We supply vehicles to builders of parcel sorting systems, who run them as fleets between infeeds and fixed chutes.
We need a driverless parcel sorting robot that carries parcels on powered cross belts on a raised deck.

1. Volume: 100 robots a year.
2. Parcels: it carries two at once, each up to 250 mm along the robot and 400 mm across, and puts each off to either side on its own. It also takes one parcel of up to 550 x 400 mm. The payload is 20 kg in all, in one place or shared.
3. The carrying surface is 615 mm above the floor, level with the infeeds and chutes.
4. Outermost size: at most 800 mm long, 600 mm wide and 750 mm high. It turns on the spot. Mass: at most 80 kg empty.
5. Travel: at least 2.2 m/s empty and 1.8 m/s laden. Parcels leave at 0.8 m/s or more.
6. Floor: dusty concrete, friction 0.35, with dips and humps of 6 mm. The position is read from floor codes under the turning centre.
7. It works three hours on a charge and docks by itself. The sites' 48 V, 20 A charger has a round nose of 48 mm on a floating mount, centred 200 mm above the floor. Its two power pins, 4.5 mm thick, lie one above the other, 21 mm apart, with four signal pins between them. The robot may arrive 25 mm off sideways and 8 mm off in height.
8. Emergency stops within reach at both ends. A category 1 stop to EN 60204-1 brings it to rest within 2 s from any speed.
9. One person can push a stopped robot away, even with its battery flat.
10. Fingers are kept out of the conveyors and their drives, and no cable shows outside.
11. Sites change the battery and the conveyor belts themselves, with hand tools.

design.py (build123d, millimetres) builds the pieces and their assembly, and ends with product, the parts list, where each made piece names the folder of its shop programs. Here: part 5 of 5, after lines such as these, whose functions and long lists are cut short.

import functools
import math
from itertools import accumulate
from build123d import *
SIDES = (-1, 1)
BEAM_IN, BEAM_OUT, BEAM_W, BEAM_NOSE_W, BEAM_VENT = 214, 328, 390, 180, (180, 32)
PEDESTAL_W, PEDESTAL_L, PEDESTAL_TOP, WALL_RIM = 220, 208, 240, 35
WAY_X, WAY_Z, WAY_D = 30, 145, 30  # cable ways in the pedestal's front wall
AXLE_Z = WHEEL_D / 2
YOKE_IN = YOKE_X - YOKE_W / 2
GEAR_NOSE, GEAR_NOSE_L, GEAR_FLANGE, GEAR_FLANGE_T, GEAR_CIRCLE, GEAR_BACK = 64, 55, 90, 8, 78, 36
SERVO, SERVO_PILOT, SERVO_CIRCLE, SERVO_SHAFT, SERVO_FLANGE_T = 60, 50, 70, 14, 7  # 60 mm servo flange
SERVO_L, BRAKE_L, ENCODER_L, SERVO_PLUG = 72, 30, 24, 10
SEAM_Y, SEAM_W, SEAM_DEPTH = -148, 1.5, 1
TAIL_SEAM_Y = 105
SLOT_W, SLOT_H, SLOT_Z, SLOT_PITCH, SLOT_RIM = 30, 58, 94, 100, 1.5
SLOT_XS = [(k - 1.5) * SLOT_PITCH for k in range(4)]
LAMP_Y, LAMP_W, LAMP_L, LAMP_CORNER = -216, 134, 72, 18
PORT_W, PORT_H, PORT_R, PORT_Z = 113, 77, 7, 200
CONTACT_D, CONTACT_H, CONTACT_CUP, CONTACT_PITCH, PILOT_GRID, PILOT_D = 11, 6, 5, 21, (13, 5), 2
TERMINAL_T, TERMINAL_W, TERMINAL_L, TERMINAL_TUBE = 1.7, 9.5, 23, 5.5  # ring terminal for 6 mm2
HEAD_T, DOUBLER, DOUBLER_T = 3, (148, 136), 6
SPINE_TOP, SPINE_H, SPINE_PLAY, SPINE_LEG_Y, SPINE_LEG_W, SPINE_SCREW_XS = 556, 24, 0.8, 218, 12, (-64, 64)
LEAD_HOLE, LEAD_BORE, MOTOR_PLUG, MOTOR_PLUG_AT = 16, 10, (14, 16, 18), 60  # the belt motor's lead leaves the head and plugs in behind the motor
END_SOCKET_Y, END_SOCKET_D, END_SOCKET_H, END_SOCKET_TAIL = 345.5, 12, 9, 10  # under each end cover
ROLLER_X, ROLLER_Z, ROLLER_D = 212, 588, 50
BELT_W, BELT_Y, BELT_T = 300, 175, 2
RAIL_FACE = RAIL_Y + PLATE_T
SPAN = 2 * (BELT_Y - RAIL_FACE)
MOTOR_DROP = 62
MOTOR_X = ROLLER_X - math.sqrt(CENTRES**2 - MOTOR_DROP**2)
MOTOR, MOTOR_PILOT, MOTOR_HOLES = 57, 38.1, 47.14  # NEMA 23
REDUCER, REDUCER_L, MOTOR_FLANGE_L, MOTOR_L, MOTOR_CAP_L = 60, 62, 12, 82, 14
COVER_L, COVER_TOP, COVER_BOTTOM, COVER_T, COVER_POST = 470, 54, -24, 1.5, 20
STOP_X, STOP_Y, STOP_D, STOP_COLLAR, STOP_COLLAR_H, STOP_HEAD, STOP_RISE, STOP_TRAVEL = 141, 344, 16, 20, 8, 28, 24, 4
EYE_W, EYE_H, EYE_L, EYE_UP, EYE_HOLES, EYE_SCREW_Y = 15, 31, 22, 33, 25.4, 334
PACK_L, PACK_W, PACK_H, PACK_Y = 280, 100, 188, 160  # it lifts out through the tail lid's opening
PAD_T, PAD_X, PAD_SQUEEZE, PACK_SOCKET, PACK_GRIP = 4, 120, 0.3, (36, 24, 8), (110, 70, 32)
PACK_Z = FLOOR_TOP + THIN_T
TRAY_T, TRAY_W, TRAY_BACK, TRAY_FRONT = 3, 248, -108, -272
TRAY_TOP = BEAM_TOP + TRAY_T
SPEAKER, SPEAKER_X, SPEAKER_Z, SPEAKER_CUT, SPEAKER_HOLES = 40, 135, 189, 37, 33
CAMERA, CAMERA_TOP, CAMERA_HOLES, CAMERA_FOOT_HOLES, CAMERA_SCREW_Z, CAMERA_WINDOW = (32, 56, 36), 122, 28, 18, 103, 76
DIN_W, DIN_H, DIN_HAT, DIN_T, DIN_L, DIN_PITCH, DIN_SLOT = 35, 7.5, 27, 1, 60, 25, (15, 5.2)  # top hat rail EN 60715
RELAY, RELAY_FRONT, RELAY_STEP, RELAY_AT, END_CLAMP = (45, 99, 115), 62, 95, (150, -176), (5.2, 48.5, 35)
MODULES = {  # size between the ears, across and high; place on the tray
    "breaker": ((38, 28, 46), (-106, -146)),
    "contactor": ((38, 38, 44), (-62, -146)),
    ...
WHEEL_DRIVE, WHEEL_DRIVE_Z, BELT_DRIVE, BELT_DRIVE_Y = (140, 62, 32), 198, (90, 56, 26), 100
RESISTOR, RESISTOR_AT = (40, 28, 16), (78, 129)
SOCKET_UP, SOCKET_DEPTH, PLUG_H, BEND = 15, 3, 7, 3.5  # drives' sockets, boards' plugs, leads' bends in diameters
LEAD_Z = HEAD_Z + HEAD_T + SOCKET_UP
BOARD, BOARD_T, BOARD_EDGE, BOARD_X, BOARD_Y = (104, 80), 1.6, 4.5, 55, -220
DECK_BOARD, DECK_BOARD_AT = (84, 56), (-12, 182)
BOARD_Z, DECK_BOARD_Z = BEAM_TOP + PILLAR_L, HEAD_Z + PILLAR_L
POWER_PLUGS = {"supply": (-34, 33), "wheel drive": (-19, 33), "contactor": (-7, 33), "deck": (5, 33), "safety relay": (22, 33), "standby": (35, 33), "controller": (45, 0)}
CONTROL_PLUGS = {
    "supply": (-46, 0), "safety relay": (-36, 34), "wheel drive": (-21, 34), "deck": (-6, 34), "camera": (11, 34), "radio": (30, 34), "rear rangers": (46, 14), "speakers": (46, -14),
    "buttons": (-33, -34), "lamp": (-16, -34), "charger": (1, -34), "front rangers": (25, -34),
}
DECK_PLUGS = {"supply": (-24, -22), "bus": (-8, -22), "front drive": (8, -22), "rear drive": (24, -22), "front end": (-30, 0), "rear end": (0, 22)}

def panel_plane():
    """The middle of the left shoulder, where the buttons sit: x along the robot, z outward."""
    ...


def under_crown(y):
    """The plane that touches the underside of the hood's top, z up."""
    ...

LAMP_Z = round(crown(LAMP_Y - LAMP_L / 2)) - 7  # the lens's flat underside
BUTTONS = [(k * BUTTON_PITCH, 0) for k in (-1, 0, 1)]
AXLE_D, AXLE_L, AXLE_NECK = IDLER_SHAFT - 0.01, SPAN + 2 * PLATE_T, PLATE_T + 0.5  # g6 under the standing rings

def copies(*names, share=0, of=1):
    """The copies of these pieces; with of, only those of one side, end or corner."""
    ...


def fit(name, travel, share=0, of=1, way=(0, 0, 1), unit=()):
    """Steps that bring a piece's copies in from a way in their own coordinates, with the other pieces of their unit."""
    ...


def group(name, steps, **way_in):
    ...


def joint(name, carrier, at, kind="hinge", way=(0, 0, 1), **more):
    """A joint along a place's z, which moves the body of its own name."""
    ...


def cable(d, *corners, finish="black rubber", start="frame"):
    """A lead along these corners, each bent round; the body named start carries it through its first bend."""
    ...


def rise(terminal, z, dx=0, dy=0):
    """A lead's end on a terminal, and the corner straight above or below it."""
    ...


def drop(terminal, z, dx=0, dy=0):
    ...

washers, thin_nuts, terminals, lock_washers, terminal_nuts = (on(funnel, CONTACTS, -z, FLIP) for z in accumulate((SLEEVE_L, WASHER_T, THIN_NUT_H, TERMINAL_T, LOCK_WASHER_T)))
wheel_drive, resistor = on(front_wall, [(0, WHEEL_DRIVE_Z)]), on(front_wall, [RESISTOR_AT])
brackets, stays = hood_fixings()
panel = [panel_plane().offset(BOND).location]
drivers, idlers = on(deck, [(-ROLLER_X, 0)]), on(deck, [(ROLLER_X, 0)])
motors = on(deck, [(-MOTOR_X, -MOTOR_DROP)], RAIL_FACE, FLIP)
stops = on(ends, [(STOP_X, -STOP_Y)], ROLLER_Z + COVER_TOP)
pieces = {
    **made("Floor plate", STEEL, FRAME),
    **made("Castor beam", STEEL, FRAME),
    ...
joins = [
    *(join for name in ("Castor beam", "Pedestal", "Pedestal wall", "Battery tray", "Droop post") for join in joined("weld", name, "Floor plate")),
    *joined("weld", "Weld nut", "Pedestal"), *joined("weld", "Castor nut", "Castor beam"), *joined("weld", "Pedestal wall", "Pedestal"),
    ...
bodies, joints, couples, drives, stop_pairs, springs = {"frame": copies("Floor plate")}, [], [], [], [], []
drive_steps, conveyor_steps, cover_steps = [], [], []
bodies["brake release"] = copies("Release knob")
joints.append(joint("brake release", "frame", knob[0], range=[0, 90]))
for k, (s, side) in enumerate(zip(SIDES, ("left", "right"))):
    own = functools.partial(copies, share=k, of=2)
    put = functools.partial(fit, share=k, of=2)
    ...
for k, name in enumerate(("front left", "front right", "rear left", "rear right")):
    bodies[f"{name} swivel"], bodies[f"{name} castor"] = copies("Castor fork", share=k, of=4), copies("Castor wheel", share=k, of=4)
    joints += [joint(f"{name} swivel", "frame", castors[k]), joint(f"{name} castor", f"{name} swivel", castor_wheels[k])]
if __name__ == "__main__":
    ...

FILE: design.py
    for k, (e, end) in enumerate(zip(SIDES, ("front", "rear"))):
        own = functools.partial(copies, share=k, of=2)
        put = functools.partial(fit, share=k, of=2)
        inner, outer = (functools.partial(copies, share=2 * k + which, of=4) for which in (0, 1))
        belt, idler, pulley, rotor, stop = (f"{end} {name}" for name in ("belt", "idler", "motor pulley", "rotor", "stop"))
        bodies[belt] = own("Drive tube", "Drive end", "Drive stub", "Tail stub", "Drive inner ring", "Pulley spacer") + outer("Pulley", "Key", "Pulley circlip")
        bodies[idler] = own("Idler tube", "Idler end", "Idler outer ring")
        bodies[pulley] = own("Belt gearbox output") + inner("Pulley", "Key", "Pulley circlip")
        bodies[rotor], bodies[stop] = own("Belt motor rotor"), own("Stop head")
        joints += [joint(name, "frame", at, way=(0, 0, way * e)) for name, at, way in ((belt, drivers[k] * Pos(0, 0, BELT_Y), 1), (idler, idlers[k] * Pos(0, 0, BELT_Y), 1), (pulley, motors[k], -1), (rotor, motors[k] * Pos(0, 0, -REDUCER_L), -1))]
        joints.append(joint(stop, "frame", stops[k], "slide", way=(0, 0, -1), range=[0, STOP_TRAVEL]))  # it latches, and is twisted to release
        couples += [
            {"follows": pulley, "drive": belt, "between": inner("Pulley") + outer("Pulley"), "belt": own("Toothed belt")[0]},
            {"follows": rotor, "drive": pulley, "ratio": 8, "between": own("Belt motor rotor", "Belt gearbox output"), "unit": True},
            {"follows": idler, "drive": belt, "between": own("Idler tube", "Drive tube"), "belt": own("Conveyor belt")[0]},
        ]
        drives.append({"joint": belt, "by": own("Belt motor stator", "Belt motor rotor"), "rated": 4.2, "peak": 8.4, "speed": 2250, "brake": False})
        joins += [[*own("Drive stub"), *inner("Drive end"), "press"], [*own("Tail stub"), *outer("Drive end"), "press"]]
        joins += [[*inner("Drive inner ring"), *own("Drive stub"), "press"], [*outer("Drive inner ring"), *own("Tail stub"), "press"]]
        joins += [[*inner("Plate pin"), *own("Inner rail"), "press"], [*outer("Plate pin"), *own("End plate"), "press"]]
        conveyor_steps += group(f"{end} conveyor", [
            *put("Inner rail", 0), *put("Crossmember", 20), *put("Inner member screw", 25), *put("Slot nut", SPAN, way=(0, -1, 0)), *put("Slider bed", 30), *put("Bed screw", 25),
            *group(f"{end} drive roller", [
                *put("Drive tube", 0), *put("Drive end", 20, way=(0, 0, -1)), *put("Drive stub", 35), *put("Tail stub", 35),
                *put("Drive inner ring", 40, way=(0, 0, -1), unit=["Drive outer ring"]),
            ], path=[[0, e * 40, 0], [0, 0, 60]]),
            *group(f"{end} idler roller", [
                *put("Idler tube", 0), *put("Idler end", 20, way=(0, 0, -1)), *put("Idler inner ring", 15, way=(0, 0, -1), unit=["Idler outer ring"]),
                *put("Idler axle", AXLE_L), *put("Idler spacer", 20, way=(0, 0, -1)),
            ], path=[[0, e * 20, 0], [0, 0, 60]]),
            {"put": own("Conveyor belt"), "in_place": "wound"},  # endless: it slides on from the open end with the idler slackened
            *put("Wave washer", 10), *put("End plate", 20), *put("Outer member screw", 25), *put("Tension screw", 35), *put("Cover standoff", 15), *put("Plate pin", 15),
            *put("Belt gearbox", 40, way=(0, 0, -1), unit=("Belt gearbox output", "Belt motor flange", "Belt motor stator", "Belt motor rotor", "Belt motor cap")),
            *put("Flange screw", 100), *put("Motor screw", 50),
            *put("Pulley spacer", 30), *put("Key", 10), *put("Pulley", 30), {"put": own("Toothed belt"), "in_place": "wound"},  # endless: it goes on with the pulleys
            *put("Pulley circlip", 10),
            *put("Jack block", 15), *put("Jack block screw", 20), *group(f"{end} jack", [*put("Jack screw", 0), *put("Jack nut", 35, way=(0, 0, -1))], path=[[e * 35, 0, 0]]),
            *put("Guard standoff", 15),
        ], path=[[0, 0, 150]])  # for a change of belts it lifts off again by its four plate screws
        conveyor_steps += [{"put": plate("Plate screw"), "path": [[0, 0, 12.5], [0, out * e * 12, 0], [0, 0, 20]]} for plate, out in ((inner, -1), (outer, 1))]
        cover_steps += group(f"{end} cover", [
            *put("End cover", 0), *put("Stop body", 15, unit=["Stop head"]), *put("Stop nut", 12), *put("Stop contacts", 10, way=(0, 0, -1)),
            *fit(("Beam emitter", "Beam receiver")[k], 30), *put("Beam screw", 12),
        ], path=[[0, e * 40, 0]]) + put("Cover screw", 12)

    order = [
        {"put": copies("Floor plate")}, *fit("Castor beam", 20), *fit("Castor nut", 10), *fit("Socket post", 20), *fit("Prop lug", 20, way=(0, 1, 0)), *fit("Droop post", 10),
        *group("pedestal", [*fit("Pedestal", 0), *fit("Weld nut", 20), *fit("Pedestal wall", 20, way=(0, 0, -1))], path=[[0, 0, 60]]),
        *fit("Battery tray", 220),
        *fit("Hood bracket", 30), *fit("Floor screw", 12), *fit("Hood stay", 40, way=(1, 0, 0)),  # slack until the hood's screws have drawn them to the skirt
        *({"put": copies("Stay screw", share=k, of=4), "path": [[0, -math.copysign(12, at.position.Y), 0], [0, 0, -30], [at.position.X, 0, 0]]} for k, at in enumerate(stays)),
        *fit("Castor plate", 55, way=(0, 0, -1), unit=("Castor fork", "Castor wheel")), *fit("Castor screw", 80),
        *fit("Pedestal grommet", 15),
        *group("camera", [*fit("Camera bracket", 0), *fit("Floor camera", 40, way=(0, 0, -1)), *fit("Camera screw", 12)], path=[[0, 40, 0], [280, 0, 0]]), *fit("Bracket screw", 12),
        *drive_steps,
        *group("electronics", [
            *fit("Electronics tray", 0), *fit("Tray pillar", 15, way=(0, 0, -1)), *fit("Tray nut", 10), *fit("Power board", 30), *fit("Controller board", 30), *fit("Board screw", 12),
            *(step for name in MODULES for step in fit(name.capitalize(), 30, unit=["Release knob"] * (name == "release switch"))), *fit("Module screw", 60), *fit("Speaker", 25), *fit("Speaker screw", 10),
            *fit("DIN rail", 10), *fit("DIN rail screw", 15), *fit("Safety relay", 15), *fit("End clamp", 15),
        ], path=[[0, 0, 220]]), *fit("Tray screw", 180),
        *fit("Wheel drive", 30), *fit("Wheel drive screw", 45), {"put": copies("Brake resistor"), "path": [[0, -34, 0], [0, 0, 150]]}, *fit("Resistor screw", 45),
        *(step for k, e in enumerate(SIDES) for step in group(f"rangers {k + 1}", [*fit("Ranger rail", 0, k, 2), *fit("Ranger", 12, k, 2), *fit("Ranger screw", 16, k, 2)], path=[[0, e * 40, 0]])), *fit("Rail screw", 15),
        *fit("Hood prop", 30, way=(0, 1, 0)), *fit("Thumb screw", 12),
        *group("column", [*fit("Column foot", 0), *fit("Column tube", 10), *fit("Column cap", 15, way=(0, 0, -1)), *fit("Head dowel", 20), *fit("Foot pin", 15)], path=[[0, 0, 20]]), *fit("Foot screw", 25),
        *group("socket", [*fit("Contact block", 0), *fit("Pilot contact", 30), *fit("Charging contact", 40), *fit("Contact washer", 15), *fit("Contact nut", 15)], path=[[0, -40, 0]]),
        *fit("Socket screw", 25), *fit("Ring terminal", 15), *fit("Lock washer", 15), *fit("Terminal nut", 15),
        *group("hood", [
            *fit("Skirt", 0), *fit("Slot window", 10), *fit("Shoulder", 130), *fit("Bezel", 100), *fit("Charging funnel", 70),
            *group("panel", [*fit("Button panel", 0), *fit("Push button", 30), *fit("Button nut", 25), *fit("Power switch", 30), *fit("Switch nut", 25)], path=[list(panel_plane().z_dir * 30)]),
            *fit("Lid magnet", 10),
        ], path=[[0, 0, 480]]), *fit("Hood screw", 12),
        *group("top", [*fit("Top cover", 0), *(step for k in (1, 2) for step in fit("Lid keeper", 20, k, 4, way=(0, 0, -1)))], path=[[0, 0, 250]]),
        *group("head", [
            *fit("Column head", 0), *fit("Head pillar", 15, way=(0, 0, -1)), *fit("Lead grommet", 12), *fit("Lead cover nut", 10),
            *fit("Belt drive", 60), *fit("Belt drive screw", 60), *fit("Deck board", 50), *fit("Deck board screw", 55),
        ], path=[[0, 0, 20]]), *fit("Head doubler", 60), *fit("Head screw", 75),
        *group("spine", [*fit("Deck spine", 0), *fit("Spine nut", 10), *fit("Plate nut", 10), *fit("End socket", 15, way=(0, 0, -1)), *fit("End socket nut", 12)], path=[[0, 0, 80]]),
        *fit("Spine screw", 15), *conveyor_steps,  # the head is wired before the spine shuts it; motors and end covers plug in from outside
        *fit("Lead cover", 80, way=(0, 0, -1)), *fit("Lead cover screw", 12),  # once the motors are plugged in
        *(step for k in (0, 1) for step in group(f"guard {k + 1}", [*fit("Pulley guard", 0, k, 2), *fit("Guard nut", 10, k, 2)], path=[[0, 0, -140]])), *fit("Guard screw", 10),
        *({"put": [cover], "path": [[-s * 55, 0, 0], [0, 0, 90]]} for s, cover in zip(SIDES, copies("Gap cover"))), *fit("Gap screw", 10), *fit("Tongue screw", 10), *cover_steps,
        {"put": copies("Battery"), "path": [[0, 0, 250], [0, 300, 0]]},
        *group("strap", [*fit("Battery strap", 0), *fit("Battery pad", 200, way=(0, 0, -1))], path=[[0, 0, 25], [0, -25, 0], [0, 0, 225], [0, 300, 0]]), *fit("Strap screw", 260),
        *group("nose lid", [
            *fit("Nose lid", 0), *(step for name, of in (("Lamp lens", 1), ("Lamp", 1), ("Lid tongue", 2), ("Lid keeper", 4)) for step in fit(name, 20, 0, of, way=(0, 0, -1))),
        ], turn={"at": [round(c, 2) for c in under_crown(SEAM_Y).origin], "axis": [-1, 0, 0], "angle": 12}, path=[[0, -16, 3.5], [0, 0, 40]]),
        *group("tail lid", [
            *fit("Tail lid", 0), *fit("Lid tongue", 20, 1, 2, way=(0, 0, -1)), *fit("Lid keeper", 20, 3, 4, way=(0, 0, -1)),
        ], turn={"at": list(under_crown(TAIL_SEAM_Y).origin), "axis": [1, 0, 0], "angle": 12}, path=[[0, 16, 3.5], [0, 0, 40]]),
    ]

    # Rails: 48 V, 40 A, battery through the breaker to the contactor, and through a 5 A fuse to the power board.
    #        48 V switched, 40 A, contactor to the wheel drive, and through a 15 A fuse up the column to both belt drives.
    #        24 V, 2 A and 5 V, 1.5 A from the power board. Charged at 20 A through the funnel's contacts.
    # The power switch works the battery's on-off input; the charging contacts are dead until a charger feeds them.
    # Wheel motors (11 A, 33 A peak), their encoders and, through the release switch, their brakes (24 V, 0.3 A): wheel drive.
    # Turned, the release switch puts both brakes on the standby battery (24 V, 0.6 A for an hour; the 24 V rail keeps it charged)
    # and opens the stop loop: the robot rolls by hand with its pack flat or its breaker open, and cannot be armed.
    # Above 60 V the wheel drive's chopper turns braking energy into the brake resistor.
    # Belt motors (5 A, 10 A peak) with their Hall sensors: a belt drive each, one lead.
    # Stop buttons: two channels each, through the end sockets to the safety relay, in series there. Its three instant contacts
    # give the wheel drive its quick stop, drop the enable of both belt drives by a lead of its own, and tell the controller.
    # After 2 s its delayed contacts cut, with no firmware, the wheel drive's two safe-torque-off inputs, the brakes' 24 V and
    # the feed of the contactor's coil. One push button is wired to the relay's reset, in series with the contactor's mirror
    # contact, so a welded contactor bars the reset; the other starts the robot.
    # At a reset the power board charges the drives through a resistor for 0.9 s. It closes the contactor after 0.6 s,
    # and only if they have reached 37 V. The 3 A fuse guards that lead against the contactor's current.
    # Speed: 2.5 m/s empty, 2.0 laden. Ramps: 1.0 m/s2 at every start and across a curve, 1.5 at a quick stop and on the belts;
    # slowing down, 1.5 empty and 1.2 laden. A parcel more than 26 off the middle toward its chute is first run back.
    # A start with 20 kg aboard needs a friction of 0.25 (0.30 at full droop), and 72 N m right the robot against a curve's 32.
    # Light barriers (24 V): deck board, through the end sockets. Rangers (5 V): controller, one chain at each end, the last one terminated.
    # Camera (24 V), radio (5 V), lamp, speakers, start button and pilot contacts (isolated): controller, a lead each. Drives and deck board: CAN.
    # The leads of lamp, buttons and switch have 250 more for lifting the hood, those at the end sockets 100 more;
    # that slack, the ties, the studs' boots and the leads' plugs are left out
    RED, ORANGE, GREY, YELLOW = "red rubber", "orange rubber", "grey rubber", "yellow rubber"
    plugs = lambda spots, at, z: {name: (at[0] + x, at[1] + y, z + BOARD_T + PLUG_H) for name, (x, y) in spots.items()}
    power, control = plugs(POWER_PLUGS, (-BOARD_X, BOARD_Y), BOARD_Z), plugs(CONTROL_PLUGS, (BOARD_X, BOARD_Y), BOARD_Z)
    deck_plug = plugs(DECK_PLUGS, DECK_BOARD_AT, DECK_BOARD_Z)
    breaker, contactor, fuses, standby, switch, radio = ((*at, TRAY_TOP + size[2]) for size, at in MODULES.values())
    relay_in, relay_out = ((RELAY_AT[0], RELAY_AT[1] + s * (RELAY[1] + RELAY_FRONT) / 4, TRAY_TOP + DIN_H + RELAY_STEP) for s in SIDES)
    switch_x, switch_y, switch_z = Vector(switch) + Vector(1, 1, -1) * (MODULES["release switch"][0][0] / 2)
    drive_x, drive_y = WHEEL_DRIVE[0] / 2 - SOCKET_DEPTH, -PEDESTAL_L / 2 - SOCKET_UP
    drive_under, drive_top = ((0, drive_y, WHEEL_DRIVE_Z + s * (WHEEL_DRIVE[1] / 2 - SOCKET_DEPTH)) for s in SIDES)
    belt_in = BELT_DRIVE_Y - BELT_DRIVE[1] / 2 + SOCKET_DEPTH
    pack = (0, PACK_Y - PACK_W / 2 + 16, PACK_Z + PACK_H + PACK_SOCKET[2])
    pack_z, coil = pack[2] + 27, (*contactor[:2], contactor[2] - 8)
    ranger_y = BEAM_OUT - 4
    minus, plus = ((at * Pos(TERMINAL_L - TERMINAL_W / 2, 0, TERMINAL_TUBE / 2)).position for at in terminals)
    tab = lambda k, x, depth=22, y=0: (panel[0] * Pos(BUTTONS[k][0] + x, y, -depth)).position
    cables = [
        cable(5, *rise(pack, pack_z, -121), (-121, -100, pack_z), *drop(breaker, pack_z, dy=9), finish=RED),  # battery to breaker
        cable(5, *rise(breaker, 143, dy=-9), *drop(contactor, 143, dy=-9), finish=RED),
        cable(5, *rise(contactor, 130, dy=9), *drop(drive_under, 156, -60), finish=RED),
        cable(5, *rise(pack, pack_z, -109), (-109, -70, pack_z), *drop(drive_top, pack_z, -58)),  # battery's return
        cable(5, *rise(contactor, 139, dy=-9), *drop(fuses, 139, 10, -13), finish=RED),  # to the fuses
        cable(5, *rise(contactor, 153, dy=9), *drop(fuses, 153, 10), finish=RED),
        cable(5, *rise(fuses, 128, 10, 13), *drop(drive_under, 152, -12)),
        cable(4.5, *rise(fuses, 125, -6, -13), *drop(power["supply"], 125)),
        cable(7, *rise(fuses, WAY_Z - 1, -4, 9), (-26, -60, WAY_Z - 1), (-10, -10, 190), (-10, -10, LEAD_Z), (-10, -belt_in, LEAD_Z)),  # 48 V up the column
        cable(7, (-27, -belt_in, LEAD_Z), (-27, belt_in, LEAD_Z)),
        cable(3, *rise((resistor[0] * Pos(-10, RESISTOR[1] / 2, RESISTOR[2] / 2)).position, 150), *drop(drive_under, 163, 62)),
        cable(5, plus, (70, plus.Y, plus.Z), (109, -175, pack_z), *drop(pack, pack_z, 109), finish=RED),  # charging
        cable(5, minus, (84, minus.Y, minus.Z), (121, -195, pack_z), *drop(pack, pack_z, 121)),
        cable(4, *rise(power["wheel drive"], 246), *drop(drive_top, 246, -30)),  # 24 V and 5 V
        cable(3, *rise(power["safety relay"], 194), *drop(relay_in, 194, -18)),
        cable(2.5, *rise(power["standby"], 134), *drop(standby, 134, -30, -16)),
        cable(2.5, *rise(power["controller"], 106), *drop(control["supply"], 106)),
        cable(4, *rise(power["deck"], WAY_Z), (-36, -160, WAY_Z), (-36, -60, WAY_Z), (-20, 8, 195), (-20, 8, 535), *drop(deck_plug["supply"], 535)),
        cable(2.5, *rise(power["contactor"], 131), *drop(coil, 131, -13)),  # contactor's coil and mirror contact
        cable(2.5, *rise(coil, 200, 13, -4), (110, -144, 200), *drop(relay_out, 200, -19), finish=YELLOW),
        cable(5, *rise(relay_out, 246, -12), *drop(drive_top, 246, 52), finish=YELLOW),  # quick stop, torque off and the brakes' supply
        cable(3, *rise(relay_out, 228, 15), (165, 20, 228), (120, 20, 210), (12, 20, 210), (12, 20, 538), (22, -50, 538), (22, -50, LEAD_Z), (22, -belt_in, LEAD_Z), finish=YELLOW),  # the belts' enable
        cable(3, (28, -belt_in, LEAD_Z), (28, belt_in, LEAD_Z), finish=YELLOW),
        cable(3, *rise(control["safety relay"], 200, dy=-1), *drop(relay_in, 200, -11, 5), finish=GREY),
        cable(4, (-drive_x, drive_y, WHEEL_DRIVE_Z), (-128, drive_y, WHEEL_DRIVE_Z), (-162, -138, WHEEL_DRIVE_Z), (-162, -138, switch_z), (-162, switch_y, switch_z), finish=GREY),  # brake outputs
        cable(3, *rise(standby, 170, -30, -8), (-112, -178, 170), (-112, -178, switch_z), (switch_x, -178, switch_z), finish=RED),
        cable(3, *rise(relay_in, 206, -4, -4), (-112, -196, 206), (-112, -196, switch_z), (switch_x, -196, switch_z), finish=YELLOW),  # the release opens the stop loop
        cable(4, *rise(control["wheel drive"], 246), *drop(drive_top, 246, 30), finish=GREY),  # CAN
        cable(4, *rise(control["deck"], WAY_Z + 4), (37, -160, WAY_Z + 4), (37, -50, WAY_Z + 4), (18, 20, 185), (-5, 18, 215), (-5, 18, 535), *drop(deck_plug["bus"], 535), finish=GREY),
        cable(3, *rise(deck_plug["front drive"], 530), (4, -25, 530), (4, -55, LEAD_Z), (4, -belt_in, LEAD_Z), finish=GREY),
        cable(3, *rise(deck_plug["rear drive"], 536), (12, 58, 536), (12, 58, LEAD_Z), (12, belt_in, LEAD_Z), finish=GREY),
        cable(4, *rise(control["camera"], WAY_Z - 5), (37, -150, WAY_Z - 5), (37, -78, WAY_Z - 5), (37, -78, 105), (0, -78, 105), (0, -CAMERA[1] / 2, 105), finish=GREY),
        cable(3, *rise(control["radio"], 112), *drop(radio, 112, -10), finish=GREY),
        cable(3, *rise(control["lamp"], 228), *drop((30, LAMP_Y, LAMP_Z - 6), 228)),
        cable(3, *rise(control["charger"], 170), (45, -236, PORT_Z), (PILOT_GRID[0] / 2, -236, PORT_Z), (PILOT_GRID[0] / 2, TRAY_FRONT + 4, PORT_Z), finish=GREY),
        cable(2.5, *rise(control["speakers"], SPEAKER_Z, dy=-2), (SPEAKER_X, -236, SPEAKER_Z), (SPEAKER_X, TRAY_FRONT + 18, SPEAKER_Z)),
        cable(2.5, *rise(control["speakers"], 160, dy=2), (-100, -228, 160), (-SPEAKER_X, -232, SPEAKER_Z), (-SPEAKER_X, TRAY_FRONT + 18, SPEAKER_Z)),
        *(  # start button
            cable(1.5, *rise(control["buttons"], 125 + s, 1.25 * s), (-186 + 2 * s, -236, 125 + s), (-186 + 2 * s, -170, 226), (-190 + 2 * s, -80, 226), tab(2, -2.5 * s, 38 + 2 * s), tab(2, -2.5 * s), finish=GREY)
            for s in SIDES
        ),
        *(  # reset button
            cable(1.5, *rise(relay_in, 214 + s, 6 + 2 * s), (-100, -196, 214 + s), (-168 + 2 * s, -140, 226), (-182 + 2 * s, -80, 226), tab(1, -2.5 * s, 44 + 2 * s), tab(1, -2.5 * s), finish=YELLOW)
            for s in SIDES
        ),
        *(cable(1.5, *rise(pack, 238 + 2 * s, -129, 3 * s), (-180, 80, 238 + 2 * s), tab(0, -2.5 * s, 39 - 3 * s), tab(0, -2.5 * s), finish=GREY) for s in SIDES),  # power switch
        cable(3, *rise(control["front rangers"], 118), (80, -288, 118), (SLOT_XS[-1] + 2, -295, SLOT_Z), (SLOT_XS[-1] + 2, -ranger_y, SLOT_Z), finish=GREY),
        cable(3, *rise(control["rear rangers"], 142), (122, -180, 142), (122, -95, 146), (165, -30, 148), (165, 40, 148), (176, 100, 140), (176, 240, 120), (SLOT_XS[-1] + 2, 290, SLOT_Z), (SLOT_XS[-1] + 2, ranger_y, SLOT_Z), finish=GREY),
    ]
    for s, side in zip(SIDES, ("left", "right")):  # motor, brake and encoder, with slack for the suspension's travel
        motor, brake, encoder = ((s * (YOKE_IN - GEAR_BACK - back), 0, AXLE_Z + SERVO / 2 + SERVO_PLUG) for back in (SERVO_L - 12, SERVO_L + BRAKE_L / 2, SERVO_L + BRAKE_L + ENCODER_L / 2))
        lead, x, z = functools.partial(cable, start=f"{side} suspension"), -137 - 3 * s, 175 + 9 * s
        cables += [
            lead(7, *rise(motor, 160), (s * 148, -52, 160), *rise((s * 148, drive_y, 160), WHEEL_DRIVE_Z + 20), (s * drive_x, drive_y, WHEEL_DRIVE_Z + 20), finish=ORANGE),
            lead(4, *rise(brake, z), *[(40, -82, z)] * (s > 0), (x, -72 - 10 * s, z), *rise((x, -138, z), switch_z), (x, switch_y, switch_z), finish=GREY),
            lead(5, *rise(encoder, 172), (s * 122, -74, 172), (s * 122, drive_y, WHEEL_DRIVE_Z - 20), (s * drive_x, drive_y, WHEEL_DRIVE_Z - 20), finish="green rubber"),
        ]
    for e, end in zip(SIDES, ("front", "rear")):
        cables += [cable(3, *((x, e * y, SLOT_Z) for x, y in ((b - 2, ranger_y), (b - 2, 306), (a + 2, 306), (a + 2, ranger_y))), finish=GREY) for a, b in zip(SLOT_XS, SLOT_XS[1:])]
        x, y, z = e * (MOTOR_X - (MOTOR + MOTOR_PLUG[0]) / 2), RAIL_FACE + REDUCER_L + MOTOR_FLANGE_L + MOTOR_PLUG_AT, ROLLER_Z - MOTOR_DROP
        cables.append(cable(7, (e * (BELT_DRIVE[0] / 2 - SOCKET_DEPTH), e * BELT_DRIVE_Y, LEAD_Z), (x, e * BELT_DRIVE_Y, LEAD_Z), (x, e * (y - 8), z), (x, e * y, z)))
        tail, mouth = ((0, e * END_SOCKET_Y, SPINE_TOP - HEAD_T + z) for z in (-END_SOCKET_TAIL, END_SOCKET_H))
        x, up, button = RELAY_AT[0] + 3 + 4 * e, (16 + 4 * e, 10 * e - 4), (-e * STOP_X, e * STOP_Y, ROLLER_Z + COVER_TOP - 30)
        cables += [
            cable(4, *rise(relay_out, 228, x - RELAY_AT[0]), (x, up[1], 228), (115, up[1], 210), (*up, 210), (*up, 542), (25, e * 250, 542), (2, e * 310, 527), *drop(tail, 527, 2), finish=YELLOW),
            cable(4, *rise(mouth, 597), *drop(button, 597), finish=YELLOW),
            cable(3, *rise(deck_plug[f"{end} end"], 544), (-22 + 10 * e, e * 250, 544), (-2, e * 310, 530), *drop(tail, 530, -2), finish=GREY),
        ]
        for s in SIDES:
            eye = (s * (COVER_L / 2 - COVER_T - EYE_W / 2), e * 348, ROLLER_Z + EYE_UP - EYE_H / 2)
            cables.append(cable(3, *rise(eye, 581), *drop(mouth, 581, 3.5 * s, 2 * e), finish=GREY))

    product = {
        "name": "Parcel sorting robot with two cross belts",
        "yearly": 100,
        "pieces": pieces,
        "bodies": bodies,
        "joins": joins,
        "joints": joints,
        "stops": stop_pairs,
        "couples": couples,
        "drives": drives,
        "springs": springs,
        "cables": cables,
        "order": order,
        "rolls": {"along": [0, -1, 0], "wheels": [["left wheel", "Tread-1"], ["right wheel", "Tread-2"], *([name, *bodies[name]] for name in bodies if name.endswith("castor"))]},  # it also steers, by its wheels' speeds
        "tools": [{"on": bed, "at": [0, e * BELT_Y, ROLLER_Z + ROLLER_D / 2 + BELT_T], "payload_kg": 20} for e, bed in zip(SIDES, copies("Slider bed"))],
        "carries": [{"on": copies("Slider bed"), "newtons": 200}],  # 20 kg in all, on either belt or across both
        "show": [
            {"move": {"front belt": 540, "rear belt": 540}, "seconds": 0.8},
            {"move": {"roll": 500}, "seconds": 1.2},
            {"move": {"front belt": 1440}, "seconds": 0.8},
            {"move": {"roll": 850}, "seconds": 1},
            {"move": {"rear belt": -360}, "seconds": 0.8},
            {"move": {"roll": 0}, "seconds": 1.5},
        ],
        "spec": {"size": [524, 720, 666], "grams": 60000, "volts": 48},
    }
